Hand-over after the visit to the pool-equipment brand.

They want a suction-side pool cleaner for home pools, sold under their name and made for them under contract. Owners connect it to the filter pump, leave it to wander, and expect a clean floor and walls. It has no electrics. They expect 30,000 a year. It sits in the middle of their range, so cost matters a good deal, but a unit that gets stuck comes back to the shop.

What it must do:
- Run from small filter pumps, a third of a horsepower and up: 3.8 to 4.5 m³/h, with up to 0.3 bar of suction at the cleaner.
- Take the push-on cuff of a standard 38 mm pool hose, without twisting the hose up.
- Work down to 1.8 m, land the right way up, and get itself off steps and ladders.
- Swallow leaves, and grit up to 6 mm.
- Live outdoors in sun and chlorinated water. No lead, since people bathe with it.
- Weigh no more than 1.5 kg dry, and fit assembled in a carton of 600 x 500 x 400 mm.
- Let the owner clear a blockage and change worn parts without tools.

People are rough with these. They haul it in by the hose (150 N along the hose end), lean on the hose end (100 N sideways), and grab it by the back to lift it (100 N upward). The front of the head also takes sideways knocks of 60 N.

The maker is a contract moulder. Its moulds can't unscrew threads, and there is no labour for machining pieces after moulding.

## Design

**What the water has to do**

The pump's stream is the only source of power. At the low end, 3.8 m³/h is 1.06 l/s. It must drive the cleaner, hold it to a wall and carry 6 mm grit, so every main passage must stay open wider than that. The hard loads come from hands, not from cleaning.

**A drive with nothing to jam**

A turbine has power enough: 0.3 bar x 1.06 l/s is 32 W. But its blades must pass 6 mm grit, and its gears and bearings would run in sand. A hinged flap is simpler, yet still has a pivot and side clearances in the dirty stream.

I choose a soft silicone tube with a flattened waist. At rest its opening is an oval 38.6 x 7 mm, or 212 mm². Water runs there at 5.0 m/s, against 2.2 m/s in the round 25 mm inlet. The difference in dynamic pressure is about 10 kPa, and I estimate that 3 kPa shuts the waist. Suction reaching the outside of the tube then opens it again. Each closure checks the water column and jerks the head toward the hose. Beat rate and travel need a pool test.

That suction needs its own path. A 26.6 mm inner tube carries the dirty water inside an outer tube, and the gap of 1.9 to 3.5 mm between them connects the hose to the room round the diaphragm.

**Leaning the tube**

An upright tube would stand 42 + 367 = 409 mm high, over the carton's limit, and each beat would only pull upward. At 45 degrees, 0.71 of the pull acts along the floor and the cleaner stands about 339 mm high.

**Holding on to floor and wall**

Wheels would leave suction only under the foot. To hold with 40 N, a 124 mm sole needs 3.3 kPa beneath it; a disc that seals out to 332 mm needs 0.5 kPa. So the head rides on a soft TPU disc, 441 mm across its fins, with a web of 1.8 mm. Its 36 fins slope up at the edge to ride over corners.

The disc turns freely round the TPU foot, with 0.3 mm of play above and below its hub ring. Seven slots in the sole, 7 mm high, open about 980 mm². Two openings in the back of the foot's neck take leaves that pass over the disc, and keep the suction from pinning the cleaner down.

**Landing upright**

A float sits 168 mm above the floor and a weight 41 mm above it. The foam core, about 52 cm³, lifts with 0.46 N. With the cleaner on its side, that force alone, 127 mm from the weight, gives 0.06 N m. An air-filled float would fail with one leaking weld; closed-cell foam keeps its lift. The ballast is 134 g of die-cast zinc, since lead is ruled out.

One ASA frame carries both, so a single moulding fixes their positions. Its collar is keyed to the body, and a T-shaped head on its front web slides into the shroud. Welded caps close both rooms.

**Getting off a ladder**

A fixed hoop would have to slide past a ladder. A free wheel rolls along it. The polyethylene deflector is 300 mm across and leads the disc by about 84 mm. At the sides the disc is still wider, but it is soft and free to turn.

**A swivel in gritty water**

Ball bearings would rust or fill with sand. The acetal outer tube has a 3 mm flange that runs between two polyethylene washers, with 0.8 mm of end play. A 150 N pull presses the upper washer on about 237 mm² of the nut's skirt, or 0.6 MPa.

With friction of 0.1 at a radius of 26 mm, that pull drags on the nut with 0.4 N m. I estimate that the nut's lock holds to 1.2 N m. The swivel, disc and deflector all turn passively; none needs a motor or reducer.

**Closing the head without a thread**

Screws would need tools and metal that survives chlorine. A bayonet needs neither. Two cams on the nut, ramped by 3.5 degrees, turn about 50 degrees into windows in the body and clamp the frame. At 150 N they bear with about 3 MPa. Two sprung tongues click into notches 5 degrees apart.

The price is a body weakened by its windows. The hose end needs no thread either: it tapers from 39.2 to 38.4 mm over 46 mm and stretches the cuff by up to 1.2 mm.

**Moulding it**

At 30,000 a year every plastic piece earns its own mould. Body, frame and both tubes part through their planes of symmetry, with cores for the bores. Most long walls get 0.5 to 0.6 degrees of draft.

Body, shroud, frame, caps and nut are ASA, for sun. Disc, deflector and outer tube use grades stabilised against sun and chlorine. The hidden sleeve, inlet plate and inner tube are polypropylene. The foot's tread is left solid as stock for wear, which costs cooling time. The only bought piece is a 38 x 2 EPDM O-ring. There are no cables; the one hose is the owner's.

**Assembly and service**

1. Weld one float cap and one weight cap to the frame, insert foam and ballast, and weld on the other two.
2. Join diaphragm, inlet plate, inner tube and retaining ring.
3. Put the lower washer and O-ring on the sleeve, snap on the outer tube, and push the drive in from below.
4. Stretch the disc onto the foot and snap the body into the foot.
5. Slide on shroud and frame, drop in the cartridge and upper washer, turn the nut home, and snap on the deflector.

To clear a blockage, the owner turns the nut back and lifts out the cartridge with nut and deflector still on it. Pulling the inlet plate by hand then brings out diaphragm and inner tube.

**Check against the brief**

- Volume, no moulded threads, no machining after moulding: met in the choice of processes and joints. Cost: not costed; moulds and pieces must be priced before release, and the brand asked for its target.
- Pump: the diaphragm should beat at 3.8 m³/h; to be tested, as is the seal at 0.3 bar.
- Floor and walls: it isn't shown that the disc gets its 0.5 kPa. The suction left by its holes, the slots and the neck's openings must be worked out at 3.8 m³/h, then measured on a wall.
- Hose: the 38 mm cuff fits. Free turning is to be tested.
- Depth, landing, steps and ladders: I estimate that it sinks disc first, but 24 degrees nose down without its hose; behaviour is to be tested. I estimate that the deflector's rim yields at about 18 N between two spokes, so a hard knock can bend it. As it leads the disc, the front's 60 N knocks can reach it: the rim needs a deeper section or more spokes, sized for that load, and this stays open.
- Grit and leaves: the sole's slots, the resting waist and 18 of the disc's holes give 7 mm against 6, and the disc's other six holes are 8.2 mm. Wear of the tread lowers the slots, so the foot must be changed before it has lost 1 mm. A large grain could lodge in holes of 5.5 or 6 mm, so the disc has fewer and wider ones, about 1010 mm² in all. The neck's openings are at most 7.4 mm high outside and narrow to about 6.9 mm; if they were 1 mm lower, they would narrow to 5.9 mm. That extra height costs some suction under the disc. Jamming is to be tested.
- Sun, chlorine, no lead: materials chosen for it; ageing to be tested. No lead: met.
- Size: met, at about 525 x 441 x 339 mm in a carton of 600 x 500 x 400 mm.
- Mass: met against 1.5 kg. The design mass is 1.0 kg, though my estimates by piece add up to about 1.15 kg.
- Service without tools: met in the layout for blockages and for disc, foot, diaphragm, deflector, both washers and the O-ring; hand forces to be tested. The barbs that shut in the lower washer and the O-ring lie 1.9 mm deep in their windows, and with square holding faces it would take a pin to press them back. So the faces slope at 45 degrees and catch by only 0.3 mm. I estimate that 30 N on each barb presses the sleeve's neck in that far; with friction of 0.3 the sleeve then comes free at 2 x 30 x 1.3 / 0.7 = 111 N, a firm pull with both hands. The slope must be tested, as pulling the inlet plate mustn't free it too.
- 150 N along the hose end: washer and cams are lightly loaded. The foot's soft lip and the disc are to be tested. On a spigot that narrowed to 38.0 mm, a soft EVA cuff might slip at about 130 N. This one narrows only to 38.4 mm: the cuff's mean stretch is 0.8 mm instead of 0.6 and its grip 130 x 0.8 / 0.6 = 173 N, though it goes on harder. As the 130 N is an estimate, the pull must be tested with a soft, wet cuff.
- 100 N sideways: the weakest point. I estimate 28 MPa round the body's windows and 42 MPa at the very corner, which is about ASA's yield. The body needs a thicker wall and rounder corners at the windows, worked out to bring the corner clear of yield; its key, the collar and the shroud must move outward with it, and the cams be rounded to clear the new corners. The model below doesn't have this change yet, and it holds up the release. To be tested first.
- 100 N upward at the back, 60 N sideways at the front: estimated at up to 29 and 25 MPa in the frame; to be tested, with the foot's soft lip under the lift.

design.py (build123d, millimetres) builds the pieces and their assembly, and ends with product, the parts list, where each made piece names the folder of its shop programs. Its other words: bodies: what moves as one, the first standing still; joins: how the copies of a body hold; joints: a tree, each at 0 in the pose drawn; order: each copy with the way it comes from, and how far; show: about six seconds of the product at work; limbs: a latch, tab or flap that bends as part of its piece; yearly: how many are made in a year; spec: the ratings, loads, sizes and flows of such a product; turn: leaves its place by turning.

FILE: design.py
"""Suction-side pool cleaner with a diaphragm drive."""

import math

from build123d import *


# The tube leans toward +x. A station is a distance along its axis; pieces on it have z along that axis and x forward.
lean = 45
tube_origin = (8, 0, 42)
draft, shut_off = 0.6, 3.5  # degrees on the walls, and in slits where steel shuts on steel
gate_flat = 0.5  # room for the gate's scar on a rim that lies in a bore
play, disc_play = 0.3, 0.6

# Finned disc
disc_web, disc_turn = 1.8, 5
disc_hub_r, disc_hub_z = 68, (9, 12.2)
disc_dome = [(97, 7.4), (104, 5), (116, 2.5), (130, disc_web)]
fin_count, fin_foot_t, fin_top_t = 36, 2.4, 1.5
notch_r, tongue_r, tongue_root_w, tongue_tip_w = 166, 199, 26, 8
fin_edge = [(tongue_r, 0.6), (221, 23), (218.5, 28), (160, 1)]
hole_groups = 6
disc_holes = [(125, 0, 7), (151, 10, 7), (151, -10, 7), (85, 30, 8.2)]  # radius, angle, diameter; all pass 6 mm grit

# Foot
rim_outside = [(-60, 26), (-21, 65), (30, 65), (59, 51), (59.5, 45), (77, 36)]
rim_inside = [(-49, 21), (-17, 54), (26, 54), (67, 32)]
rim_z, lip_overlap = (34.6, 43.2), 5
neck_r, neck_bore_r = 51, 48.8
sole_r, tread_r = 62, 60
lug_x, lug_w, lug_y = 12, 17, 65
sole_slots, sole_slot_w, sole_slot_h, front_slot_w = (70, 114, 158), 14, 7, 44  # as high as the diaphragm's waist is open
intake_w, intake_z = 24, (21, 29)

# Body
flange_z = (37.2, 40.6)
bell = [(36, 49.6, 42), (41, 48.7, 39.3), (48, 47.9, 36.3), (62, 47.3, 34), (80, 46.8, 33.3), (100, 46.2, 32.8)]  # height, half length, half width
bell_wall, bell_blend, seat, body_top = 2.2, 3, 43, 181
body_r, body_bore_r, barrel_wall = 30.5, (24.9, 25.95), 2
socket_r = 27.2  # takes the nut's skirt and the swivel's washers
key_w, key_r, key_span = 4, 32, (100, 164)
grip_pad = [(-3, 41.6), (5, 52), (11, 55), (30, 55.5), (27, 46.5), (22, 43.5)]

# Shroud
shroud_foot, shroud_r, shroud_wall = 35, (37, 32.8), 2
shroud_top = 176
shroud_ribs = (125, 155, 205, 235)
cheek_line, cheek_gap, cheek_end = [(39.3, seat), (38.4, 70), (36.5, 110), (32.9, 158)], 20, -12
wing_rows = [(shroud_foot - 4, -21, -4, 7, 53.5), (75, -16, -6.5, 4.5, 46), (118, -11, -4.5, 2.8, 39.5), (162, -5, -2, 1.5, 32.5)]  # station, x of the back root, ridge and front root, y of the ridge
wing_hollow = [(shroud_foot - 4, -4.1, 49), (75, -6.3, 41.8), (118, -4.5, 35.3), (136, -3.4, 32.4)]  # station, x and y of its ridge
shelf_start, shelf_angle, shelf_t = (-1, shroud_foot), 55, 2.2
shelf_edge = [(-1.5, 51.5), (7, 50.5), (17, 45), (28, 39), (36, 29.5), (40, 16), (41, 0)]
strake_angle, strake_edge = 60, [(46, 62), (45, 96), (32.8, 160)]

# Float and weight frame
collar_top, collar_r = 185, (32.4, 33.2, 34.6)
sweep_line = [(-55, 136), (-44, 147), (-34, 155.5), (-20, 164), (-8, 169), (9, 173.5), (25, 176), (38, 176.5), (52, 173), (67, 163.5), (87, 142.5), (103.3, 117.5)]
sweep_edge = [(-58, 9.5), (-46, 11.5), (-35, 17), (-26, 25.3), (-14, 33.3), (0, 35.8), (14, 33), (25, 25.2), (32, 17), (41, 11.5), (54, 9.5), (70, 10), (90, 13.5), (108, 18)]
sweep_t, web_t = 3.5, 4
tee_x, tee_span, tee_w = (35.6, 37.5), (105, 127), 8.4  # the head on the web that slides into the shroud
float_at, float_tilt = (-74, 104), 61
float_band, float_bore, float_w = (39, 21), (35.3, 17), 18
float_dome = [(0, 37.3, 19.1), (1.5, 37.15, 19.05), (4.5, 35.9, 18.1), (8, 32.2, 15.7), (11, 25.5, 11.8), (13, 16, 6.8)]  # height, half axes
float_room = [(-3, 33.75, 15.45), (1.5, 33.65, 15.35), (4.6, 32.6, 14.9), (7.2, 29.8, 13.5), (9.6, 23.2, 10.2), (11, 14.6, 5.4)]  # the same, inside a cap
arm_rows = [((-81.5, 127.5), (-64, 124), 7, 8, 0.07), ((-69.5, 140.8), (-55, 136), 6.8, 8.7, 0.07), ((-57.7, 152), (-44, 147), 6.8, 10.5, 0.07), ((-46, 162.5), (-34, 155.5), 8.5, 15, 0.1),
            ((-37.6, 172.2), (-22, 163), 13, 22, 0.2), ((-31.6, 184.6), (-10, 168.2), 18, 27, 0.36)]  # crest, keel, their half widths, the crown's share of the depth
arm_web = 3.2
arm_pockets = [[(-65.5, 137.6), (-66.2, 139.3), (-58, 147.2), (-49.8, 144.2), (-54.2, 139.4)], [(-56.3, 148.8), (-48, 156), (-40.8, 152.1), (-48, 145.7)], [(-46.4, 157.5), (-39.5, 164.6), (-35.7, 169.2), (-34.4, 168.8), (-34.9, 156.8), (-39.1, 153.6)]]
gusset = [(-56, 134), (-54, 122), (-48.5, 130.2), (-42.3, 137), (-35, 148), (-35, 154), (-44, 146.5)]
gusset_pockets = [[(-52.3, 135.7), (-49.8, 133), (-45.4, 137.6), (-47.9, 140.5)], [(-46.7, 141.8), (-44.2, 139), (-38.2, 148.2), (-38.9, 149)]]
web_eye = [(46, 167), (58, 164.5), (70, 154.5), (77, 142.5), (74, 131.5), (62, 128), (48, 135), (41, 153)]
web_slot = [(52, 102), (55, 117), (86, 123), (86, 116.5), (69, 110)]
pod_roof = [(43.5, 94), (58, 103), (72, 109.5), (88, 115.5), (103.5, 120)]
pod_belly = [(111.5, 108.5), (117, 96), (115.3, 83), (107.3, 72.5), (95, 68), (82, 68), (68, 73.5), (55, 83.5)]
pod_pockets = [[(47.7, 93.6), (56.5, 99.2), (70, 90), (64.5, 79.5)], [(58.5, 100.3), (71, 106.3), (79, 98), (71.5, 91.5)], [(73, 107.2), (84, 111.3), (90, 100), (81, 99)], [(86.2, 112.1), (102.5, 117), (109.3, 107.6), (114.2, 96), (112.6, 89), (92, 100)]]
pod_w, pod_roof_w = 52, 34
ballast_at, hatch, cap_t = (88, 87), (24.5, 16.5), 2
pod_room, cap_spigot = (hatch[0] - 1.9, hatch[1] - 1.9), 2.1
weld_ridge = (0.6, 0.3)  # width and height of the energy director on each cap
melt_ridge = (0.6, 0.4)  # the same, of the ridge that meets the ballast
ballast_wall, ballast_length = 4.7, pod_w - 2 * (cap_t + cap_spigot + melt_ridge[1])

# Nut
nut_line, nut_ribs, flute_depth = [(32.2, 3), (30.6, 18), (28.1, 33), (23.8, 57)], 16, 1.5
nut_length, nut_tip_r, nut_seat_rise = 62, 22.6, 0.3
nut_skirt, skirt_r, nut_bore_r = 21, socket_r - 0.2, 24.8

# Bayonet: two ramped cams on the nut's skirt draw it down on the frame, and two tongues click into notches of the body
cam_w, cam_r, cam_z, cam_slope = 19, 28.6, (0.6 - nut_skirt, -16.5), 3.5
cam_window_w, lock_turn = 31, 50  # the window leaves 10 degrees each way, which take up 0.3 of scatter or creep
tongue_w, tongue_root, tooth, notch_step, notch_count = 14, -4.5, 0.5, 5, 5

# Swivel: the outer tube's flange runs between two washers, on the body's ledge and under the nut's skirt
end_play = 0.8  # the six short sizes that set it stray by 0.5 together, and at 2 the cleaner stalls
washer_r, washer_t, tube_flange_t = (nut_bore_r - 0.1, socket_r - 0.25), 1.5, 3
tube_flange = collar_top - nut_skirt - washer_t - tube_flange_t
ledge = tube_flange - end_play - washer_t

# Outer tube; the spigot takes the push-on cuff of a 38 mm pool hose, which it stretches by up to 1.2 over 46 mm
hose_d, spigot_root, spigot_knee, spigot_tip, spigot_tip_r = 38, 300, 346, 367, 16.6
spigot_r, tube_neck_r = hose_d / 2 + 0.6, 19
journal_r, journal_play = spigot_r + 0.3, 0.2  # at the nut's tip; under the deflector it narrows to the spigot's size
tube_bore_r, cup_r, cup_end = (16.8, 15.2), (22.3, nut_bore_r - 0.3), 186  # the cup at its lower end takes the sleeve's neck

# Cartridge
inlet, diaphragm_length, diaphragm_wall = 21, 140, 2
diaphragm_r, diaphragm_slopes = 14.5, (14, 122)  # its round section, and the heights where that ends
waist_z, waist_t, waist_w = 86, 5.5, 21.3  # height, half thickness, half width
pinch = 3  # degrees that each flat wall swings: the waist goes from 1 to 13 mm
inlet_groove_r, inlet_squeeze = 15.2, 0.5
outlet_r, outlet_squeeze, outlet_lip, band_z = 15.6, 0.3, 0.2, (130, 135)
thumb_r, thumb_t = 19.5, 1.8  # the retaining ring's flange
plate_t, plug_h, nose_r, seat_gap = 2, 3, 19.1, 2.5
clip_w, clip_z, clip_catch = 14, 11, 0.35  # the two clips of the inlet plate
sleeve_foot, sleeve_top, sleeve_r, sleeve_wall = seat + seat_gap + plate_t, 178, 24.6, 1.5
barb_w, barb_span, barb_catch = 8, (163.5, 168), 0.3  # the two barbs of the sleeve; their 45 degree side lets go at a firm pull
inner_r, inner_span = 13.3, (inlet + 124, 365)
inner_collar_r, inner_stop = 14.9, inlet + diaphragm_length + 2
o_ring_d, o_ring_cord = 38, 2
gland_r, gland_span = (19.4, 20.95), (173.5, 176.3)

# Deflector
hub_station, hub_length, hub_r, hub_wall = collar_top + nut_length + 2, 38.6, 25, 2.4
hub_slit_angle, hub_slit_w, hub_slit_h = -34, 3, 14.5
hub_rib_angle = 45  # to each side of a spoke
finger_w, finger_root, finger_lip, catch = 14, 19.5, 3, 0.7
finger_slit_w, finger_slit_y = 1.6, finger_w / 2 + 1.1
spoke_line = [(23, 18), (60, 21), (95, 31.3), (120, 38.4), (133, 35.7), (143, 27.3), (148.6, 18.5), (150.3, 13)]
spoke_t, spoke_count, deflector_turn = 2.3, 3, -143
window_edge = [(27, 18), (45, 14.5), (75, 14), (105, 14), (124, 17), (135, 27), (137.5, 44), (130, 67.5), (110.4, 96.9)]
window_r = (27.5, 146.9)
bead_r, bead_top = (144.8, 145.2), 22.5  # inside the rim: its bore at the top and at the lower edge

TUBE = Location(tube_origin, (0, lean, 0))


def inset_points(points, inset):
    """The corners of a closed line, moved inward."""
    ring = [Vector(*p) for p in points]
    turn = math.copysign(1, sum(a.cross(b).Z for a, b in zip(ring, ring[1:] + ring[:1])))
    moved = []
    for before, here, after in zip(ring[-1:] + ring, ring, ring[1:] + ring[:1]):
        m, n = (Vector(0, 0, turn).cross(way.normalized()) for way in (here - before, after - here))
        moved.append(here + (m + n) * (inset / (1 + m.dot(n))))
    return moved


def outline(*runs, inset=0, on=Plane.XZ):
    """A face bounded by corners (tuples) and smooth runs (lists); one run alone closes on itself."""
    runs = [run if isinstance(run, list) else [run] for run in runs]
    points = list(dict.fromkeys(p for run in runs for p in run))
    place = dict(zip(points, inset_points(points, inset)))
    edges = [Edge.make_spline([place[p] for p in run], periodic=len(runs) == 1) for run in runs if len(run) > 1]
    if len(runs) > 1:
        edges += [Edge.make_line(place[a[-1]], place[b[0]]) for a, b in zip(runs, runs[1:] + runs[:1]) if a[-1] != b[0]]
    return on * Face(Wire(edges))


def oval(a, b, on):
    return on * Face(Wire([Edge.make_ellipse(a, b)]))


def beside(line, by):
    """An open line moved to its left."""
    moved = []
    for k, (x, y) in enumerate(line):
        (x0, y0), (x1, y1) = line[max(k - 1, 0)], line[min(k + 1, len(line) - 1)]
        length = math.hypot(x1 - x0, y1 - y0)
        moved.append((x - by * (y1 - y0) / length, y + by * (x1 - x0) / length))
    return moved


def both_sides(half):
    return half + [(x, -y) for x, y in reversed(half) if y]


def taper(depth):
    return depth * math.tan(math.radians(draft))


def side(y):
    """The plane at y, drawn on in x and station."""
    return Plane.XZ.offset(-y)


def level(z):
    """The level z above the floor, as the pieces on the tube see it."""
    return Plane(TUBE.inverse() * Location((0, 0, z)))


def drafted(runs, y0, y1, pocket=False):
    """The two ends of a wall that narrows, or of a pocket that widens, from y0 to y1."""
    return [outline(*runs, on=side(y0)), outline(*runs, inset=taper(y1 - y0) * (-1 if pocket else 1), on=side(y1))]


def float_plane(y):
    return Plane((float_at[0], y, float_at[1]), (math.cos(math.radians(float_tilt)), 0, math.sin(math.radians(float_tilt))), (0, 1, 0))


def pod_plane(y):
    return Plane((ballast_at[0], y, ballast_at[1]), (1, 0, 0), (0, 1, 0))


def shroud_radius(station):
    return shroud_r[0] + (shroud_r[1] - shroud_r[0]) * (station - seat) / (shroud_top - seat)


def shelf_station(x):
    return shelf_start[1] + (x - shelf_start[0]) * math.tan(math.radians(shelf_angle))


def bell_sections(wall=0):
    return [oval(a - wall / math.cos(math.radians(lean)), b - wall, level(z) * Location((tube_origin[0] + (z - tube_origin[2]) * math.tan(math.radians(lean)), 0))) for z, a, b in bell]


def rib_sections(*rows, turn=0):
    """Sections of a radial rib or slot, from rows of height, inner and outer radius, and half thickness."""
    return [outline((r0, -t), (r1, -t), (r1, t), (r0, t), on=Plane.XY.offset(z)).rotate(Axis.Z, turn) for z, r0, r1, t in rows]


def keyway_sections(start, room):
    end = key_span[1] + 1
    return rib_sections(*[(s, 28, key_r + more, key_w / 2 + more) for s, more in ((start, room + taper(end - start)), (end, room))], turn=180)


def slit_sections(floor, end, w, reach, turn=0, y=0, angle=2):
    """Sections of a slit that is w wide at its floor, and opens by angle a side toward its end."""
    wider = abs(end - floor) * math.tan(math.radians(angle))
    return [(Pos(0, y) * section).rotate(Axis.Z, turn) for section in rib_sections((floor, *reach, w / 2), (end, reach[0] - wider, reach[1], w / 2 + wider))]


def make_finned_disc():
    low, high = disc_hub_z
    underside = [(r, z - disc_web) for r, z in reversed(disc_dome)]
    with BuildPart() as fin:
        with BuildSketch(Plane.XZ) as blade:
            Polygon(*fin_edge, align=None)
            fillet(blade.vertices().sort_by(Axis.Y)[-2:], 2.2)
        extrude(amount=fin_foot_t, both=True)
        extrude(outline((-fin_foot_t / 2, 0), (fin_foot_t / 2, 0), (fin_top_t / 2, 31), (-fin_top_t / 2, 31), on=Plane.YZ), 240, dir=(1, 0, 0), mode=Mode.INTERSECT)
    with BuildPart() as disc:
        # Hub ring, dome, flat skirt
        revolve(outline((neck_r + disc_play, low), (sole_r + disc_play, low), (disc_hub_r + 1, high - 1 - disc_web), underside[::-1], (tongue_r + 5, 0), (tongue_r + 5, disc_web), disc_dome[::-1], (disc_hub_r + 1, high - 1), (disc_hub_r, high), (neck_r + disc_play + 0.1, high)), Axis.Z)
        with BuildSketch(Plane.XY.offset(-1)) as plan:
            Circle(notch_r)
            with PolarLocations(0, fin_count):
                Polygon(*both_sides([(tongue_r, tongue_tip_w / 2), (notch_r - 2, tongue_root_w / 2 + 0.5)])[::-1], align=None)
            fillet([v for v in plan.vertices() if math.hypot(v.X, v.Y) > tongue_r - 1], 3)
            for r, angle, d in disc_holes:
                with PolarLocations(r, hole_groups, angle):
                    Circle(d / 2, mode=Mode.SUBTRACT)
        extrude(amount=high + 2, mode=Mode.INTERSECT)
        with PolarLocations(0, fin_count):
            add(fin.part)
    return disc.part


def make_foot():
    low, high = rim_z
    groove_low, groove_high = disc_hub_z[0] - play, disc_hub_z[1] + play
    with BuildPart() as foot:
        with BuildSketch(Plane.XY.offset(low)) as rim:
            Polygon(*both_sides(rim_outside)[::-1], align=None)
            fillet(rim.vertices(), 3.5)
        extrude(amount=high - low, taper=1.5)
        fillet(foot.faces().sort_by(Axis.Z)[-1].edges(), 2.8)
        fillet(foot.faces().sort_by(Axis.Z)[0].edges(), 2)
        # Neck, and the sole with its broad tread
        revolve(outline((0, 0), (tread_r, 0), (sole_r - 0.1, 3.5), (sole_r, groove_low - 0.3), (neck_r, groove_low), (neck_r, low + 1), (0, low + 1)), Axis.Z)
        # Lugs that keep the disc down
        for way in (1, -1):
            with BuildSketch(Plane.XY.offset(groove_high)):
                with Locations((lug_x, way * (lug_y + 40) / 2)):
                    Rectangle(lug_w, lug_y - 40.6)
            extrude(amount=low + 1 - groove_high)
            with BuildSketch(Plane.YZ.offset(lug_x + lug_w / 2)):
                with Locations((way * (lug_y + neck_r - 2.4) / 2, (groove_high + low + 1.8) / 2)):
                    RectangleRounded(11.4, low - groove_high - 2.4, 1.5)
            extrude(amount=2.2 - lug_w, taper=1, mode=Mode.SUBTRACT)
        revolve(outline((0, -1), (neck_bore_r + 0.6, -1), (neck_bore_r + 0.35, groove_low), (neck_bore_r, flange_z[0] + 1), (0, flange_z[0] + 1)), Axis.Z, mode=Mode.SUBTRACT)
        # The lip, and under it the groove for the body's flange
        extrude(outline(*both_sides(rim_inside), inset=-lip_overlap - 0.1, on=Plane.XY.offset(flange_z[0])), flange_z[1] - flange_z[0], dir=(0, 0, 1), mode=Mode.SUBTRACT)
        loft([outline(*both_sides(rim_inside), inset=-wider, on=Plane.XY.offset(z)) for z, wider in ((flange_z[1] - 1, 0), (high + 1, 0.5))], mode=Mode.SUBTRACT)
        # Slots in the sole
        for angle, w in [(0, front_slot_w), *((way * a, sole_slot_w) for a in sole_slots for way in (1, -1))]:
            slot = outline((-w / 2 - 2, -1), (w / 2 + 2, -1), (w / 2, sole_slot_h), (-w / 2, sole_slot_h), on=Plane.YZ.offset(38))
            extrude(slot.rotate(Axis.Z, angle), 28, dir=Vector(1, 0, 0).rotate(Axis.Z, angle), mode=Mode.SUBTRACT)
        # Two intakes at the back take leaves that pass over the disc, and ease the suction that would pin the cleaner down
        with BuildSketch(Plane.YZ.offset(-sole_r)):
            with Locations(*[(way * (intake_w / 2 + 2.5), sum(intake_z) / 2) for way in (1, -1)]):
                RectangleRounded(intake_w, intake_z[1] - intake_z[0], 1.5)
        extrude(amount=24, taper=1.5, mode=Mode.SUBTRACT)
    return foot.part


def cam_ways(start, end, more=0):
    """The two grooves that the nut's cams go in by; they widen from start to end."""
    wider = more + taper(abs(end - start))
    with BuildPart(mode=Mode.PRIVATE) as ways:
        revolve(outline((0, start), (cam_r + 0.15 + more, start), (cam_r + 0.15 + wider, end), (0, end)), Axis.Z)
        loft(rib_sections((start, -32, 32, cam_w / 2 + 0.5 + more), (end, -32, 32, cam_w / 2 + 0.5 + wider), turn=90 + lock_turn), mode=Mode.INTERSECT)
    return ways.part


def cam_outline(w, floor, top, r):
    """A cam or its window, seen from outside; the top falls the way that the nut is tightened."""
    fall = w / 2 * math.tan(math.radians(cam_slope))
    return outline((-w / 2, floor), (w / 2, floor), (w / 2, top - fall), (-w / 2, top + fall), on=side(r))


def tooth_section(z, tip_r):
    """The tongue's tooth, or a notch for it, with flanks of 45 degrees."""
    return outline((tip_r - 1.2, -1.3), (tip_r, -0.1), (tip_r, 0.1), (tip_r - 1.2, 1.3), on=Plane.XY.offset(z))


def body_room(more=0):
    """Bore, ledge and socket, with the ways of the cams and the notches of the lock"""
    floor, top = collar_top + cam_z[0] - 0.8, body_top + 1
    mouth_r = socket_r + taper(body_top - ledge)
    line = [(nose_r + 0.4, seat - 5), (nose_r + 0.5, seat), (body_bore_r[0], seat), (body_bore_r[1], ledge), (socket_r, ledge), (mouth_r, body_top - 0.4), (mouth_r + 0.4, body_top), (mouth_r + 0.4, top)]
    with BuildPart(mode=Mode.PRIVATE) as room:
        revolve(outline((0, seat - 5), *[(r + more, s) for r, s in line], (0, top)), Axis.Z)
        add(cam_ways(floor - more, top, more))
        for turn in (0, 180):
            for k in range(notch_count):
                loft([tooth_section(s, socket_r + tooth + 0.15 + more + taper(s - floor)).rotate(Axis.Z, turn + (k - notch_count // 2) * notch_step) for s in (floor - more, top)])
    return room.part


def make_body():
    low, high = flange_z
    upright = Plane(TUBE.inverse() * Plane.XZ.location)
    across = Plane(TUBE.inverse() * Plane.YZ.offset(-80).location)
    with BuildPart() as pads:
        loft(bell_sections(-1))
        extrude(outline(*grip_pad, on=upright), 50, both=True, mode=Mode.INTERSECT)
        for z in (46.5, 49.5, 52.5):
            with BuildPart(mode=Mode.SUBTRACT):
                extrude(outline((z - 38, z - 0.6), (z / 4 + 12, z - 0.6), (z / 4 + 12, z + 0.6), (z - 38, z + 0.6), on=upright), 50, both=True)
    with BuildPart() as body:
        # Bell over the foot, up to the shoulder that the shroud stands on; it blends into the flange
        loft(bell_sections())
        revolve(outline((0, seat + 1), (body_bore_r[0] + barrel_wall - 0.2, seat + 1), (70, seat - 8), (70, 120), (0, 120)), Axis.Z, mode=Mode.SUBTRACT)
        split(bisect_by=level(low + 1), keep=Keep.TOP)
        with BuildPart():
            extrude(outline(*both_sides(rim_inside), inset=-lip_overlap, on=level(low)), high - low, dir=level(0).z_dir)
            extrude(outline((-70, low - 1), (70, low - 1), (70, high - taper(70)), (0, high), (-70, high - taper(70)), on=across), 170, dir=across.z_dir, mode=Mode.INTERSECT)
        fillet([edge for edge in body.edges() if edge.geom_type != GeomType.LINE and all(abs(level(high).to_local_coords(edge @ u).Z) < 1 for u in (0, 0.5, 1))], bell_blend)
        add(pads.part)
        # Barrel and key
        revolve(outline((0, seat - 2), (body_bore_r[0] + barrel_wall, seat - 2), (body_bore_r[1] + barrel_wall, ledge - 6), (body_r, ledge - 1.5), (body_r, body_top - 0.4), (body_r - 0.3, body_top), (0, body_top)), Axis.Z)
        extrude(outline((-26.5, key_span[0]), (-key_r, key_span[0] + 6), (-key_r, key_span[1] - 2), (-26.5, key_span[1] + 3)), key_w / 2, both=True)
        # Mouth, bore, and the windows that the nut's cams bear in
        with BuildPart(mode=Mode.SUBTRACT):
            loft(bell_sections(bell_wall))
            split(bisect_by=Plane.XY.offset(seat - 3), keep=Keep.BOTTOM)
        add(body_room(), mode=Mode.SUBTRACT)
        window = cam_outline(cam_window_w, collar_top + cam_z[0] - 0.8, collar_top + cam_z[1], 20)
        window = window.fillet_2d(2, window.vertices().sort_by(Axis.Z)[-2:])
        for way, turn in ((1, 0), (-1, 180)):
            extrude(window.rotate(Axis.Z, turn), 12, dir=(0, way, 0), mode=Mode.SUBTRACT)
    return body.part


def wing_section(station, back, ridge, front, y):
    """A wing's wedge, which reaches into the tube."""
    return outline((back, 28), [(ridge - 1.6, y - 1.4), (ridge, y), (ridge + 1.4, y - 1.4)], (front, 28), on=Plane.XY.offset(station))


def wing_room(more=0):
    """Sections of the hollow in a wing."""
    return [outline((x - 0.7 - 0.5 * (y - 28), 28), (x - 0.7, y), (x + 0.7, y), (x + 0.7 + 0.38 * (y - 28), 28), inset=-more, on=Plane.XY.offset(s + more)) for s, x, y in wing_hollow]


def under_shelf(lift=0):
    return outline((-70, 0), (70, 0), (70, shelf_station(70) + lift), (shelf_start[0], shroud_foot + lift), (-70, shroud_foot + lift))


def over_sweep(drop):
    line = beside(sweep_line[:9], -drop)
    return outline(line, (line[-1][0], 220), (line[0][0], 220))


def make_shroud():
    bore = [(shroud_radius(s) - shroud_wall + thinner, s) for s, thinner in ((shroud_foot - 5, 0.1), (60, 0.15), (85, 0.1), (120, 0.15), (shroud_top + 2, 0.1))]
    shelf_rise = shelf_t / math.cos(math.radians(shelf_angle))
    with BuildPart() as flank:
        # Raised cheek
        revolve(outline((33, shroud_foot), (36, shroud_foot), cheek_line, (31, cheek_line[-1][1])), Axis.Z)
        loft([outline((-50, y), (x, y), (x, 50), (-50, 50), on=Plane.XY.offset(s)) for s, x, y in ((seat - 10, cheek_end, cheek_gap / 2), (170, cheek_end - 2, cheek_gap / 2 + 3))], mode=Mode.INTERSECT)
        # Delta wing and strake
        loft([wing_section(*row) for row in wing_rows])
        with BuildPart():
            extrude(outline((30, strake_edge[0][1]), *strake_edge, (30, strake_edge[-1][1])).rotate(Axis.Z, strake_angle), 2, both=True)
            loft(rib_sections((60, 25, 50, 1.75), (162, 25, 50, 0.8), turn=strake_angle), mode=Mode.INTERSECT)
    # A T-slot on the front holds the weight's bracket outward and sideways
    with BuildPart() as rails:
        low, high = shelf_station(30), tee_span[1] + 1
        loft(rib_sections(*[(s, 30, tee_x[1] + 2.3 + taper(high - s), tee_w / 2 + 2.5 + taper(high - s)) for s in (low, high)]))
        slot = [(28, tee_w / 2), (tee_x[1], tee_w / 2), (tee_x[1], web_t / 2), (45, web_t / 2)]
        loft([outline(*both_sides(slot), inset=-0.25 - taper(s - tee_span[0]), on=Plane.XY.offset(s)) for s in (low - 1, high + 1)], mode=Mode.SUBTRACT)
    with BuildPart() as shroud:
        revolve(outline((0, shroud_foot), (shroud_r[0] - 1.2, shroud_foot), (shroud_r[0], seat), (shroud_radius(180), 180), (0, 180)), Axis.Z)
        add(flank.part)
        add(flank.part.mirror(Plane.XZ))
        add(rails.part)
        # Shelf along the lower edge
        with BuildPart():
            extrude(outline(both_sides(shelf_edge), (shelf_edge[0][0] - 3, -50), (shelf_edge[0][0] - 3, 50), on=Plane.XY.offset(30)), 80, dir=(0, 0, 1))
            extrude(under_shelf(shelf_rise), 70, both=True, mode=Mode.INTERSECT)
        extrude(under_shelf(), 70, both=True, mode=Mode.SUBTRACT)
        extrude(over_sweep(sweep_t / 2 + 0.1), 70, both=True, mode=Mode.SUBTRACT)
        # The room inside, less the ribs that stand on the body's shoulder
        with BuildPart(mode=Mode.SUBTRACT):
            revolve(outline((0, bore[0][1]), *bore, (0, bore[-1][1])), Axis.Z)
            loft(wing_room(), ruled=True)
            loft([section.mirror(Plane.XZ) for section in wing_room()], ruled=True)
            for angle in shroud_ribs:
                loft(rib_sections((seat + 0.3, body_r + 1.5, 38, 0.5), (shroud_top + 1, body_r + 0.25, 38, 1.75), turn=angle), mode=Mode.SUBTRACT)
            loft(keyway_sections(key_span[0], 0.2))
    return shroud.part


def arm_section(crest, keel, crest_w, keel_w, crown):
    def across(share, y):
        return (crest[0] + (keel[0] - crest[0]) * share, y, crest[1] + (keel[1] - crest[1]) * share)

    corners = [across(crown, crest_w), across(1, keel_w), across(1, 0), across(0, 0)]
    return Face(Wire([Edge.make_bezier(corners[-1], across(crown / 10, crest_w * 0.55), corners[0]), *(Edge.make_line(a, b) for a, b in zip(corners, corners[1:]))]))


def make_float_and_weight_frame():
    a, b = float_band
    with BuildPart() as half:
        # Float arm, which flares into the collar, with pockets down to its web
        loft([arm_section(*row) for row in arm_rows])
        loft(drafted(gusset, 0, 7.5))
        for pocket in arm_pockets + gusset_pockets:
            loft(drafted(pocket, arm_web / 2, 30, pocket=True), mode=Mode.SUBTRACT)
        # Float band
        loft([oval(a - less, b - less, float_plane(y)) for y, less in ((0, 0), (float_w / 4, 0.35), (float_w / 2, 1.2))])
        # Collar
        with BuildPart():
            revolve(outline((0, 145), (collar_r[2], 145), (collar_r[1], 177), (collar_r[0], collar_top - 0.3), (collar_r[0] - 0.6, collar_top + nut_seat_rise), (socket_r, collar_top), (0, collar_top)), Axis.Z, 180)
            extrude(over_sweep(0), 50, both=True, mode=Mode.INTERSECT)
        # The bead that sweeps from the float round the collar and down to the weight
        with BuildPart():
            loft([outline(beside(sweep_line, t), beside(sweep_line, -t)[::-1], on=side(y)) for y, t in ((0, sweep_t / 2), (40, sweep_t / 2 - taper(40)))])
            extrude(outline(sweep_edge, (sweep_edge[-1][0], -1), (sweep_edge[0][0], -1), on=Plane.XY.offset(100)), 90, dir=(0, 0, 1), mode=Mode.INTERSECT)
        # Web between bead, shroud and pod
        with BuildPart():
            loft(drafted([(shroud_radius(shroud_top) + play, shroud_top + 0.5), sweep_line[7:], (72, 108), (45, 94.2), (41.5, 102.5), (shroud_radius(104) + play, 104)], 0, web_t / 2))
            for opening in ([web_eye], web_slot):
                loft(drafted(opening, -0.1, web_t, pocket=True), mode=Mode.SUBTRACT)
        loft(drafted([(tee_x[0], tee_span[0]), (tee_x[1], tee_span[0]), (tee_x[1], tee_span[1]), (tee_x[0], tee_span[1])], 0, tee_w / 2))
        # Weight pod: its walls fall back toward the roof, and ribs carry the ballast's sleeve
        with BuildPart():
            loft(drafted([pod_roof, [pod_roof[-1], *pod_belly, pod_roof[0]]], 0, pod_w / 2))
            split(bisect_by=Plane((ballast_at[0], pod_w / 2, ballast_at[1] + 5), z_dir=(-0.39 * (pod_w - pod_roof_w) / 2, 22, 0.92 * (pod_w - pod_roof_w) / 2)), keep=Keep.BOTTOM)
            for pocket in pod_pockets:
                loft(drafted(pocket, 1.2, 30, pocket=True), mode=Mode.SUBTRACT)
            loft([oval(hatch[0] + wall, hatch[1] + wall, pod_plane(y)) for y, wall in ((0, 1.2 + taper(pod_w / 2)), (pod_w / 2, 1.2))])
        # Rooms for ballast and float, with the seats of their caps
        for (half_x, half_z), y0, y1 in ((pod_room, 0, pod_w / 2), (hatch, pod_w / 2 - cap_t, pod_w)):
            loft([oval(half_x + taper(y - y0), half_z + taper(y - y0), pod_plane(y)) for y in (y0 - (y0 == 0), y1)], mode=Mode.SUBTRACT)
        loft([oval(float_bore[0] + more, float_bore[1] + more, float_plane(y)) for y, more in ((-1, -taper(11)), (float_w / 2 + 1, 0))], mode=Mode.SUBTRACT)
        loft([oval(float_dome[0][1] + more, float_dome[0][2] + more, float_plane(y)) for y, more in ((float_w / 2, 0.2), (20, 0.6))], mode=Mode.SUBTRACT)
    with BuildPart() as frame:
        add(half.part)
        mirror(about=Plane.XZ)
        # Bore for the body, lip for the nut with the ways of its cams, keyway
        revolve(outline((0, 140), (body_r + 0.25 + taper(41), 140), (body_r + 0.25, body_top), (socket_r + tooth + 0.25, body_top), (socket_r + tooth + 0.2, collar_top + 1), (0, collar_top + 1)), Axis.Z, mode=Mode.SUBTRACT)
        add(cam_ways(collar_top + 1, body_top - 1, 0.1), mode=Mode.SUBTRACT)
        loft(keyway_sections(146, 0.2), mode=Mode.SUBTRACT)
        # The lip is relieved over the body's gate scar
        loft(rib_sections((body_top - 1, 26, body_r, 3.6), (body_top + 0.4, 26, body_r, 3.5), turn=180), mode=Mode.SUBTRACT)
    return frame.part


def energy_director(a, b, size=weld_ridge):
    """A ridge under a cap, which melts when the cap is welded"""
    w, h = size
    with BuildPart(mode=Mode.PRIVATE) as ridge:
        for way, mode in ((1, Mode.ADD), (-1, Mode.SUBTRACT)):
            loft([oval(a + way * half, b + way * half, Plane.XY.offset(z)) for z, half in ((0, w / 2), (-h, 0.02))], mode=mode)
    return ridge.part


def make_float_cap():
    with BuildPart() as cap:
        loft([oval(a, b, Plane.XY.offset(z)) for z, a, b in float_dome])
        loft([oval(float_bore[0] - less, float_bore[1] - less, Plane.XY.offset(z)) for z, less in ((0, 0.12), (-2.5, 0.35))])
        loft([oval(a, b, Plane.XY.offset(z)) for z, a, b in float_room], ruled=True, mode=Mode.SUBTRACT)
        add(energy_director(float_bore[0] + 1, float_bore[1] + 1))
    return cap.part


def make_float_core():
    with BuildPart() as core:
        loft([oval(a, b, Plane.XY.offset(z)) for z, a, b in ((0, 33.5, 15.3), (float_w / 2 + 2, 32.9, 14.9), (15.3, 29.5, 13.1), (19.8, 14.6, 5.4))], ruled=True)
        mirror(about=Plane.XY)
    return core.part


def make_weight_cap():
    a, b = hatch
    with BuildPart() as cap:
        loft([oval(a - less, b - less, Plane.XY.offset(z)) for z, less in ((0, 0.25), (cap_t - 0.4, 0.3), (cap_t + 0.3, 1.1))], ruled=True)
        # A spigot centres the cap; a ridge on its end melts down on the ballast as far as the weld needs to close
        loft([oval(pod_room[0] + more, pod_room[1] + more, Plane.XY.offset(z)) for z, more in ((0, 0.1), (-cap_spigot, -0.2))])
        loft([oval(pod_room[0] - less, pod_room[1] - less, Plane.XY.offset(z)) for z, less in ((0, 1.5), (-cap_spigot - 1, 1.4))], mode=Mode.SUBTRACT)
        with Locations((0, 0, -cap_spigot)):
            add(energy_director(pod_room[0] - 1, pod_room[1] - 1, melt_ridge))
        add(energy_director(a - 1.15, b - 0.95))
        split(bisect_by=Plane.YZ.offset(a - 0.25 - gate_flat), keep=Keep.BOTTOM)
    return cap.part


def make_ballast():
    (a, b), end = pod_room, ballast_length / 2
    rib = Vector(a, b) / math.sqrt(2) - Vector(b, a).normalized() * 1.5
    with BuildPart() as ballast:
        loft([oval(a - less, b - less, Plane.XY.offset(z)) for z, less in ((0, 0.2), (end, 0.55))])
        # Four ribs bite into the pod's wall
        with GridLocations(2 * rib.X, 2 * rib.Y, 2, 2):
            Cone(1.54, 1.05, 14, align=(Align.CENTER, Align.CENTER, Align.MIN))
        loft([oval(a - ballast_wall + more, b - ballast_wall + more, Plane.XY.offset(z)) for z, more in ((0, -0.7), (end, 0))], mode=Mode.SUBTRACT)
        mirror(about=Plane.XY)
    return ballast.part


def tongue_slits(reach):
    return [slit_sections(tongue_root, -nut_skirt - 1, 1.4, reach, turn, way * (tongue_w / 2 + 1)) for turn in (0, 180) for way in (1, -1)]


def make_nut():
    flutes = [(r - depth, z + rise) for (r, z), depth, rise in zip(nut_line, (flute_depth + 1, flute_depth + 0.4, flute_depth, 0.1), (0.6, 0, 0, 0))]
    tip_bore_r, tooth_r = journal_r + journal_play, socket_r + tooth + taper(collar_top - nut_skirt - ledge)
    with BuildPart() as rib:
        loft([outline((r - 3.3, -w - 1.1), (r - 0.05, -w), (r - 0.05, w), (r - 3.3, w + 1.1), on=Plane.XY.offset(z)) for (r, z), w in zip([(nut_line[0][0], 2), *nut_line[1:]], (1.1, 1, 0.9, 0.7))])
    with BuildPart() as cam:
        extrude(cam_outline(cam_w, *cam_z, 20), 10, dir=(0, 1, 0))
        revolve(outline((0, cam_z[0]), (cam_r - 0.6, cam_z[0]), (cam_r, cam_z[0] + 0.6), (cam_r, 0), (0, 0)), Axis.Z, mode=Mode.INTERSECT)
    with BuildPart() as nut:
        revolve(outline((0, -nut_skirt), (skirt_r - 0.3, -nut_skirt), (skirt_r, 0.3 - nut_skirt), (skirt_r, 0), (collar_r[0] - 0.6, nut_seat_rise), (collar_r[0] - 0.1, 0.8), nut_line[0], flutes, (nut_tip_r, nut_length - 0.6), (nut_tip_r - 0.6, nut_length), (0, nut_length)), Axis.Z)
        with PolarLocations(0, nut_ribs):
            add(rib.part)
        with PolarLocations(0, 2):
            add(cam.part)
        # Each tongue has a tooth with a lead-in; it is thinned from inside, and ends clear of the washer
        for turn in (0, 180):
            loft([tooth_section(rise - nut_skirt, r).rotate(Axis.Z, turn) for rise, r in ((0.6, skirt_r + 0.1), (2, tooth_r), (4.5, tooth_r))], ruled=True)
            with BuildPart(mode=Mode.SUBTRACT):
                revolve(outline((0, -nut_skirt - 1), (30, -nut_skirt - 1), (30, 0.3 - nut_skirt), (nut_bore_r + 0.45, 0.3 - nut_skirt), (nut_bore_r - 0.3, tongue_root), (0, tongue_root)), Axis.Z)
                loft(rib_sections(*[(z, 20, 31, tongue_w / 2 + 1) for z in (-nut_skirt - 2, 0)], turn=turn), mode=Mode.INTERSECT)
        for slit in tongue_slits((20, 30)):
            loft(slit, mode=Mode.SUBTRACT)
        # The outer tube runs in the skirt and in the tip
        revolve(outline((0, -nut_skirt - 1), (nut_bore_r, -nut_skirt - 1), (nut_bore_r - 0.5, 28), (24, 38), (tip_bore_r + 1.4, nut_length - 7), (tip_bore_r + 0.04, nut_length - 4), (tip_bore_r, nut_length + 1), (0, nut_length + 1)), Axis.Z, mode=Mode.SUBTRACT)
    return nut.part


def make_outer_tube():
    flange_top, tip = tube_flange + tube_flange_t, spigot_tip - tube_flange
    groove_r, groove = tube_neck_r - catch - journal_play, (hub_station + hub_length - finger_lip - 0.2, hub_station + hub_length - catch - 0.3)
    cup = [(washer_r[1] - 0.1, tube_flange), (washer_r[1] - 0.1, flange_top - 0.03), (cup_r[1], flange_top), (cup_r[1], gland_span[0] - 2.5), (gland_r[1] + 2.15, sleeve_top), (tube_bore_r[0] + 2.1, cup_end + 2), (18.5, hub_station - 14)]
    # The deflector's fingers run in the groove: its square side takes their thrust, its 45 degree side lets them go
    stem = [(journal_r, hub_station - 10), (journal_r, hub_station), (spigot_r, groove[0] - 0.03), (groove_r, groove[0]), (groove_r, groove[1]), (tube_neck_r, groove[1] + tube_neck_r - groove_r)]
    spigot = [(tube_neck_r, spigot_root - 2), (spigot_r, spigot_root), (hose_d / 2 + 0.2, spigot_knee), (spigot_tip_r, spigot_tip - 0.4), (spigot_tip_r - 0.4, spigot_tip)]
    bore = [(tube_bore_r[1], spigot_tip), (tube_bore_r[0], cup_end), (gland_r[0] + 0.2, sleeve_top + 0.5), (gland_r[0] + 0.25, gland_span[1]), (gland_r[1], gland_span[1]), (gland_r[1] + 0.03, gland_span[0] - 0.5),
            (cup_r[0] - 0.1, gland_span[0] - 3.5), (cup_r[0], tube_flange + 1), (cup_r[0] + 0.6, tube_flange)]
    with BuildPart() as tube:
        revolve(outline(*[(r, s - tube_flange) for r, s in cup + stem + spigot + bore]), Axis.Z)
        # Windows for the sleeve's barbs
        with BuildSketch(Plane.XZ):
            with Locations((0, sum(barb_span) / 2 - tube_flange)):
                Rectangle(barb_w + 0.6, barb_span[1] - barb_span[0] + 0.3)
        extrude(amount=30, both=True, mode=Mode.SUBTRACT)
        # Three ribs centre the inner tube and leave the gap round it open
        for angle in (0, 120, 240):
            loft(rib_sections((tip - 36, tube_bore_r[1] + 0.4, 16, 0.55), (tip - 24, inner_r + 0.4, 16, 0.7), (tip, inner_r + 0.12, 16, 0.95), turn=angle), ruled=True)
    return tube.part


def finger_slits():
    return [slit_sections(finger_root, hub_length + 2, finger_slit_w, (14, hub_r + 0.5), k * 360 / spoke_count, way * finger_slit_y, shut_off) for k in range(spoke_count) for way in (1, -1)]


def make_deflector():
    underside = beside(spoke_line, -spoke_t)
    half_turn, lip, ring_r = 180 / spoke_count, hub_length - finger_lip, spigot_r + journal_play
    upper = [tuple(Vector(x, -y).rotate(Axis.Z, 2 * half_turn))[:2] for x, y in reversed(window_edge)]
    outer, inner = (tuple(Vector(r, 0).rotate(Axis.Z, half_turn))[:2] for r in reversed(window_r))
    window = [*window_edge, outer, *upper, inner]
    rim_r, rim_low = spoke_line[-1]
    bead_face = [(bead_r[0], bead_top), (bead_r[1], rim_low)]
    with BuildPart() as keel:
        revolve(outline([(20, 9.5), (70, 15.5), (105, 28.5), (134, 33)], beside(spoke_line, -spoke_t / 2)[4::-1]), Axis.Z)
        with BuildPart(mode=Mode.INTERSECT):
            for y in (-9, 9):
                extrude(outline((y - 0.7, 8), (y + 0.7, 8), (y + 1.2, 41), (y - 1.2, 41), on=Plane.YZ), 150, dir=(1, 0, 0))
    with BuildPart() as windows:
        for k in range(spoke_count):
            loft([outline(window, inset=-more, on=Plane.XY.offset(z)).rotate(Axis.Z, k * 2 * half_turn) for z, more in ((10, -0.25), (45, 0.7))])
        revolve(outline(*bead_face, (rim_r + 1, rim_low), (rim_r + 1, bead_top)), Axis.Z, mode=Mode.SUBTRACT)
    with BuildPart() as deflector:
        # An arched shell; three windows leave its spokes and rim
        revolve(outline(spoke_line, (underside[-1][0], rim_low), underside[-2::-1]), Axis.Z)
        add(windows.part, mode=Mode.SUBTRACT)
        # A bead inside the rim keeps it round against steps and ladders
        revolve(outline(*bead_face, (rim_r - 1, rim_low), (bead_r[0] + 1, bead_top)), Axis.Z)
        with PolarLocations(0, spoke_count):
            add(keel.part)
        # Hub; a ring and twelve ribs in it run on the outer tube
        revolve(outline((0, 0), (hub_r - 0.2, 0), (hub_r, 17), (hub_r - 0.3, hub_length - 0.6), (hub_r - 0.9, hub_length), (0, hub_length)), Axis.Z)
        with BuildPart(mode=Mode.SUBTRACT):
            revolve(outline((0, -1), (hub_r - hub_wall + 0.1, -1), (hub_r - hub_wall - 0.3, lip), (ring_r, lip), (ring_r, hub_length + 1), (0, hub_length + 1)), Axis.Z)
            with BuildPart(mode=Mode.SUBTRACT):
                for k in range(spoke_count):
                    for way in (1, -1):
                        loft(rib_sections((0, 18, 24, 0.7), (lip + 1, 18, 24, 1.05), turn=k * 2 * half_turn + way * hub_rib_angle))
                        loft([(Pos(0, way * finger_slit_y) * s).rotate(Axis.Z, k * 2 * half_turn) for s in rib_sections((0, 16, 23, 0.55), (finger_root + 1, 16, 23, finger_slit_w / 2 - 0.05))])
                revolve(outline((0, 0), (journal_r + journal_play + 0.4, 0), (journal_r + journal_play, 0.5), (ring_r, lip), (ring_r, lip + 1), (0, lip + 1)), Axis.Z, mode=Mode.SUBTRACT)
        # Three fingers snap in below the spigot, and are pulled off by hand
        with BuildPart():
            revolve(outline((ring_r + 1, lip), (tube_neck_r - catch + 0.2, lip), (tube_neck_r - catch, lip + 0.2), (tube_neck_r - catch, hub_length - catch - 0.4), (tube_neck_r + 0.4, hub_length), (ring_r + 1, hub_length)), Axis.Z)
            with BuildSketch():
                with PolarLocations(tube_neck_r, spoke_count):
                    Rectangle(10, finger_w + 2)
            extrude(amount=hub_length, mode=Mode.INTERSECT)
        for slit in finger_slits():
            loft(slit, mode=Mode.SUBTRACT)
        # Slits in the skirt let sand out
        for k in range(spoke_count):
            loft(slit_sections(hub_slit_h, -1, hub_slit_w - 0.5, (21, 27), k * 2 * half_turn + hub_slit_angle), mode=Mode.SUBTRACT)
    return deflector.part


def diaphragm_sections(end, less=0):
    """From a round end to the flat waist, in an S."""
    steps = [(u, u * u * (3 - 2 * u)) for u in (0, 1 / 3, 2 / 3, 1)]
    r = diaphragm_r
    return [oval(r + (waist_w - r) * s - less, r + (waist_t - r) * s - less, Plane.XY.offset(end + (waist_z - end) * u).rotated((0, 0, 90))) for u, s in steps]


def make_diaphragm():
    (start, end), r = diaphragm_slopes, diaphragm_r
    bore_r, socket = r - diaphragm_wall, inner_span[0] - inlet
    with BuildPart() as diaphragm:
        for z in diaphragm_slopes:
            loft(diaphragm_sections(z))
        # Ribs stiffen the outlet's slopes
        for y, reach in ((-9, 10.5), (-4.5, 13), (0, 13.6), (4.5, 13), (9, 10.5)):
            extrude(outline((-3, 91), (3, 91), (reach, 103), (reach, end - 1), (-reach, end - 1), (-reach, 103), on=side(y)), 0.9, both=True)
        for z in diaphragm_slopes:
            loft(diaphragm_sections(z, diaphragm_wall), mode=Mode.SUBTRACT)
        # Inlet: a flange that pulls the inlet plate onto the sleeve, and a groove that seals in the plate's bore
        revolve(outline((bore_r + 2, 0), (17.5, 0), (18.5, 1), (18.5, 3.3), (inlet_groove_r + inlet_squeeze, 3.3), (inlet_groove_r + inlet_squeeze, 5), (16.8, 5), (16.8, 6.5), (r, 9), (r, start), (bore_r, start), (bore_r, 2.5)), Axis.Z)
        # Outlet: socket for the inner tube's bead, groove for the retaining ring
        revolve(outline((bore_r, end), (r, end), (16.8, socket + 1), (16.8, band_z[0]), (outlet_r, band_z[0]), (outlet_r, band_z[1]), (outlet_r + outlet_lip, band_z[1]), (outlet_r + outlet_lip, band_z[1] + 1), (inner_collar_r, diaphragm_length), (inner_r, diaphragm_length),
                        (inner_r, socket + 4.5), (inner_r + 0.7, socket + 4), (inner_r + 0.7, socket + 2.5), (inner_r, socket), (bore_r, socket)), Axis.Z)
    return diaphragm.part


def make_inlet_plate():
    floor, bore_r = inlet + 3 - sleeve_foot, sleeve_r - sleeve_wall
    barb_r = bore_r - taper(clip_z) + clip_catch
    with BuildPart() as clips:
        revolve(outline((bore_r - 1.6, 1), (bore_r - 0.25, 1), (bore_r - 0.35, clip_z - 0.9), (barb_r, clip_z - 0.3), (barb_r, clip_z + 0.3), (bore_r - 0.6, clip_z + 2.5), (bore_r - 1.45, clip_z + 2.5)), Axis.Z)
        loft(rib_sections((0, -30, 30, clip_w / 2), (clip_z + 3, -30, 30, clip_w / 2 - 0.3)), mode=Mode.INTERSECT)
    with BuildPart() as plate:
        # A nose that runs in the body's seat, a flange that suction presses on the sleeve's end, and a plug with two clips
        revolve(outline((inlet_groove_r, floor), (nose_r - 0.6, floor), (nose_r - 0.25, floor + 0.4), (nose_r, -plate_t), (sleeve_r - 0.2, -plate_t), (sleeve_r - 0.25, 0), (bore_r - 0.15, 0), (bore_r - 0.2, plug_h),
                        (bore_r - 1.7, plug_h), (bore_r - 1.8, 0), (nose_r - 1.7, 0), (nose_r - 2, floor + plate_t), (inlet_groove_r, floor + plate_t)), Axis.Z)
        add(clips.part)
    return plate.part

def make_cartridge_sleeve():
    bore_r, neck, groove = sleeve_r - sleeve_wall, cup_r[0] - 0.25, sleeve_foot + clip_z
    groove_r, shoulder = bore_r - taper(clip_z), ledge - 1.5
    # A rim under the lower washer keeps that on the cartridge; the O-ring sits on the neck's end
    skin = [(sleeve_r, sleeve_foot), (sleeve_r - 1.05, shoulder - 3), (washer_r[0] + 0.7, shoulder - 0.8), (washer_r[0] + 0.7, shoulder + 0.3), (washer_r[0] - 0.4, shoulder + 0.4), (washer_r[0] - 0.4, tube_flange), (neck, tube_flange),
            (neck, gland_span[0] - 4.5), (gland_r[1] - 0.15, gland_span[0] - 1.5), (gland_r[1] - 0.2, gland_span[0]), (gland_r[0] + 0.02, gland_span[0]), (gland_r[0] - 0.02, sleeve_top - 0.6), (gland_r[0] - 0.4, sleeve_top)]
    room = [(gland_r[0] - 1.8, sleeve_top), (gland_r[0] - 1.7, gland_span[0] - 1.5), (neck - 1.8, gland_span[0] - 5), (neck - 1.7, tube_flange - 1.5), (bore_r - 1.05, shoulder - 0.5),
            (groove_r - 0.02, groove + 1.5), (groove_r + clip_catch + 0.03, groove + 0.4), (groove_r + clip_catch + 0.03, groove - 0.3), (groove_r, groove - 0.7), (bore_r, sleeve_foot + 0.4), (bore_r + 0.3, sleeve_foot)]
    with BuildPart() as barbs:
        revolve(outline(*[(r, s - sleeve_foot) for r, s in ((neck - 1, barb_span[0] - 0.2), (neck - 0.05, barb_span[0] - 0.2), (cup_r[0] + barb_catch, barb_span[0] + barb_catch + 0.1), (cup_r[0] + barb_catch, barb_span[0] + 0.8), (neck - 0.05, barb_span[1]), (neck - 1, barb_span[1]))]), Axis.Z)
        Box(barb_w, 60, 2 * sleeve_top, mode=Mode.INTERSECT)
    with BuildPart() as sleeve:
        revolve(outline(*[(r, s - sleeve_foot) for r, s in skin + room]), Axis.Z)
        add(barbs.part)
        # Six ribs lead the inner tube in and stop its collar; between them suction reaches the room round the diaphragm
        rows = [(tube_flange - 1.5, neck - 1.6, neck - 0.9, 0.6), (inner_stop, inner_collar_r + 0.4, neck - 0.9, 0.65)], [(inner_stop, inner_r + 0.4, neck - 0.9, 0.65), (gland_span[0] - 3.5, inner_r + 0.3, neck - 1.6, 0.72), (gland_span[0] - 0.5, inner_r + 0.27, gland_r[0] - 0.9, 0.75), (sleeve_top, inner_r + 0.22, gland_r[0] - 0.9, 0.8)]
        for angle in range(0, 360, 60):
            for run in rows:
                loft(rib_sections(*[(s - sleeve_foot, *rest) for s, *rest in run], turn=angle), ruled=True)
    return sleeve.part


def make_inner_tube():
    length = inner_span[1] - inner_span[0]
    collar = (inlet + diaphragm_length - inner_span[0], inner_stop - inner_span[0])
    with BuildPart() as tube:
        revolve(outline((inner_r - 1.2, 0), (inner_r, 0), (inner_r + 0.7, 2.5), (inner_r + 0.7, 4), (inner_r, 4.5), (inner_r, collar[0]), (inner_collar_r, collar[0]), (inner_collar_r, collar[1]), (inner_r, collar[1]),
                        (inner_r, length - 0.6), (inner_r - 0.5, length), (inner_r - 1.2, length), (inner_r - 2.2, length / 2), (inner_r - 1.22, 1)), Axis.Z)
    return tube.part


def make_retaining_ring():
    height, bore_r = band_z[1] - band_z[0], outlet_r - outlet_squeeze
    with BuildPart() as ring:
        # A long lead-in at the lower end, a flange for the thumbs at the upper
        revolve(outline((outlet_r + 0.3, 0), (outlet_r + 1.5, 0), (outlet_r + 1.6, height - thumb_t), (thumb_r, height - thumb_t), (thumb_r - 0.1, height), (outlet_r, height), (bore_r, height - thumb_t)), Axis.Z)
    return ring.part


def make_thrust_washer():
    with BuildPart() as washer:
        with BuildSketch():
            Circle(washer_r[1])
            Circle(washer_r[0], mode=Mode.SUBTRACT)
        extrude(amount=washer_t)
        split(bisect_by=Plane.YZ.offset(washer_r[1] - gate_flat), keep=Keep.BOTTOM)
    return washer.part


def make_o_ring():
    with BuildPart() as ring:
        Torus((o_ring_d + o_ring_cord) / 2, o_ring_cord / 2)
    return ring.part


def at(station, turn=0):
    return TUBE * Location((0, 0, station), (0, 0, turn))


def point(station, x=0, y=0):
    return list((TUBE * Location((x, y, station))).position)


over = Location((0, 0, 0), (180, 0, 0))

if __name__ == "__main__":
    float_cap, weight_cap, washer = make_float_cap(), make_weight_cap(), make_thrust_washer()
    assembly = Compound(children=[
        Location((0, 0, 0), (0, 0, disc_turn)) * make_finned_disc(),  # Finned disc-1
        Location((0, 0, 0)) * make_foot(),  # Foot-1
        TUBE * make_body(),  # Body-1
        TUBE * make_shroud(),  # Shroud-1
        TUBE * make_float_and_weight_frame(),  # Float and weight frame-1
        TUBE * float_plane(0).location * make_float_core(),  # Float core-1
        TUBE * float_plane(float_w / 2).location * float_cap,  # Float cap-1
        TUBE * float_plane(-float_w / 2).location * over * float_cap,  # Float cap-2
        TUBE * pod_plane(0).location * make_ballast(),  # Ballast-1
        TUBE * pod_plane(pod_w / 2 - cap_t).location * weight_cap,  # Weight cap-1
        TUBE * pod_plane(cap_t - pod_w / 2).location * over * weight_cap,  # Weight cap-2
        at(collar_top) * make_nut(),  # Nut-1
        at(ledge) * washer,  # Thrust washer-1
        at(tube_flange + tube_flange_t) * washer,  # Thrust washer-2
        at(tube_flange) * make_outer_tube(),  # Outer tube-1
        at(sum(gland_span) / 2) * make_o_ring(),  # O-ring-1
        at(sleeve_foot) * make_cartridge_sleeve(),  # Cartridge sleeve-1
        at(sleeve_foot) * make_inlet_plate(),  # Inlet plate-1
        at(inlet) * make_diaphragm(),  # Diaphragm-1
        at(inlet + band_z[0]) * make_retaining_ring(),  # Retaining ring-1
        at(inner_span[0]) * make_inner_tube(),  # Inner tube-1
        at(hub_station, deflector_turn) * make_deflector(),  # Deflector-1
    ])

white, blue, natural = "#f2f2f0 plastic", "#1f3399 plastic", "#e9e6dc plastic"
up, down = list(TUBE.z_axis.direction), list(-TUBE.z_axis.direction)


def made(name, material, finish, **more):
    return {name: {"folder": name.lower().replace(" ", "_"), "material": material, "finish": finish, **more}}


product = {
    "name": "Suction pool cleaner",
    "yearly": 30000,
    # Disc, deflector and outer tube are of grades stabilised against sun and chlorine, the acetal a copolymer, the foam closed-cell
    "pieces": {
        **made("Finned disc", "TPU", blue),
        **made("Foot", "TPU", "#8b9096 plastic"),
        **made("Body", "ASA", white),
        **made("Shroud", "ASA", white),
        **made("Float and weight frame", "ASA", white),
        **made("Float core", "foam", "white foam"),
        **made("Float cap", "ASA", white),
        **made("Ballast", "zinc", "zinc"),
        **made("Weight cap", "ASA", white),
        **made("Nut", "ASA", white),
        **made("Thrust washer", "HDPE", natural),
        **made("Outer tube", "acetal (POM)", "#f1efea plastic"),
        "O-ring": {"bought": f"ORING {o_ring_d}x{o_ring_cord}", "material": "rubber EPDM"},
        **made("Cartridge sleeve", "PP", white),
        **made("Inlet plate", "PP", white),
        **made("Diaphragm", "silicone", "#e3d98a rubber"),
        **made("Retaining ring", "acetal (POM)", natural),
        **made("Inner tube", "PP", natural),
        **made("Deflector", "HDPE", blue),
    },
    # The two thrust washers lie loose, and are counted with the head that they bear on
    "bodies": {
        "disc": ["Finned disc-1"],
        "head": ["Foot-1", "Body-1", "Shroud-1", "Float and weight frame-1", "Float core-1", "Float cap-1", "Float cap-2", "Ballast-1", "Weight cap-1", "Weight cap-2", "Nut-1", "Thrust washer-1", "Thrust washer-2"],
        "cartridge": ["Outer tube-1", "O-ring-1", "Cartridge sleeve-1", "Inlet plate-1", "Diaphragm-1", "Retaining ring-1", "Inner tube-1"],
        "deflector": ["Deflector-1"],
    },
    "joins": [
        ["Foot-1", "Body-1", "snap"],
        *[[f"{cap} cap-{k}", "Float and weight frame-1", "weld"] for cap in ("Float", "Weight") for k in (1, 2)],  # ultrasonic
        ["Ballast-1", "Float and weight frame-1", "press"],
        ["Nut-1", "Body-1", "snap"],  # the teeth of its tongues, against turning back
        ["Cartridge sleeve-1", "Outer tube-1", "snap"],
        ["Inlet plate-1", "Cartridge sleeve-1", "snap"],  # pulled out by hand, it brings the diaphragm and the inner tube with it
        ["Diaphragm-1", "Inlet plate-1", "snap"],
        ["Diaphragm-1", "Inner tube-1", "snap"],
        ["Retaining ring-1", "Diaphragm-1", "snap"],
        ["Deflector-1", "Outer tube-1", "snap"],  # caught along the tube, free to turn
    ],
    "joints": [
        {"name": "head on disc", "type": "hinge", "on": "disc", "moves": "head", "at": [0, 0, sum(disc_hub_z) / 2], "axis": [0, 0, 1]},
        {"name": "hose swivel", "type": "hinge", "on": "head", "moves": "cartridge", "at": point(tube_flange), "axis": up},
        {"name": "deflector", "type": "hinge", "on": "cartridge", "moves": "deflector", "at": point(hub_station + hub_length / 2), "axis": up},
    ],
    "limbs": [
        {"name": name, "of": "Diaphragm-1", "box": [[min(way * 0.5, way * 15), -8, 30], [max(way * 0.5, way * 15), 8, waist_z + 2]], "at": [way * 12.4, 0, 30], "axis": [0, -way, 0], "range": [-pinch, pinch]}
        for name, way in (("diaphragm front", 1), ("diaphragm back", -1))
    ],
    "order": [
        {"group": "frame", "steps": [
            {"put": ["Float and weight frame-1"]},
            {"put": ["Float cap-1", "Weight cap-1"], "from": [0, 1, 0], "travel": 30},
            {"put": ["Float core-1", "Ballast-1"], "from": [0, -1, 0], "travel": 70},
            {"put": ["Float cap-2", "Weight cap-2"], "from": [0, -1, 0], "travel": 30}]},
        {"group": "drive", "steps": [
            {"put": ["Diaphragm-1"]},
            {"put": ["Inlet plate-1"], "from": down, "travel": 55},
            {"put": ["Inner tube-1"], "from": up, "travel": 25},
            {"put": ["Retaining ring-1"], "from": up, "travel": 225}]},
        {"group": "cartridge", "steps": [
            {"put": ["Cartridge sleeve-1"]},
            {"put": ["Thrust washer-1"], "from": up, "travel": 30},
            {"put": ["O-ring-1"], "from": up, "travel": 15},
            {"put": ["Outer tube-1"], "from": up, "travel": 30},
            {"put": ["@drive"], "from": down, "travel": 330}]},
        {"put": ["Finned disc-1"]},
        {"put": ["Foot-1"], "from": [0, 0, 1], "travel": 20},
        {"put": ["Body-1"], "from": [0, 0, 1], "travel": 15},
        {"put": ["Shroud-1"], "from": up, "travel": 155},
        {"put": ["@frame"], "from": up, "travel": 125},
        {"put": ["@cartridge"], "from": up, "travel": 175},
        {"put": ["Thrust washer-2"], "from": up, "travel": 215},
        {"put": ["Nut-1"], "turn": {"at": point(collar_top), "axis": up, "angle": lock_turn}, "from": up, "travel": 210},
        {"put": ["Deflector-1"], "from": up, "travel": 125},
    ],
    "show": [
        {"move": {"diaphragm front": pinch * beat, "diaphragm back": pinch * beat, "head on disc": heading, "hose swivel": 30 * (k + 1), "deflector": -65 * (k + 1)}, "seconds": 0.5}
        for k, (beat, heading) in enumerate(zip((1, -1) * 6, (25, 30, 60, 65, 95, 100, 130, 135, 165, 170, 200, 205)))
    ],
    "spec": {
        "grams": 1000,
        "use": "outdoor, wet",
        "depth_m": 1.8,
        # A hand hauls it out by the hose, leans on the spigot, or lifts it by the float; a knock takes the weight sideways.
        "loads": [
            {"on": "Outer tube-1", "newtons": 150, "way": up, "at": point(spigot_root + 20, spigot_r - 1)},
            {"on": "Outer tube-1", "newtons": 100, "way": [0, 1, 0], "at": point(spigot_root + 20, 0, 1 - spigot_r)},
            {"on": "Float and weight frame-1", "newtons": 100, "way": [0, 0, 1], "at": point(float_at[1], float_at[0] + 20)},
            {"on": "Float and weight frame-1", "newtons": 60, "way": [0, 1, 0], "at": point(ballast_at[1] - hatch[1], ballast_at[0])}],
        # The pressure is a suction, and the bore is a little less than the gap in the waist at rest
        "flows": [{"of": "water", "bar": 0.3, "in": point(inlet + 2), "out": point(inner_span[1] - 3), "bore": 6}],
    },
}
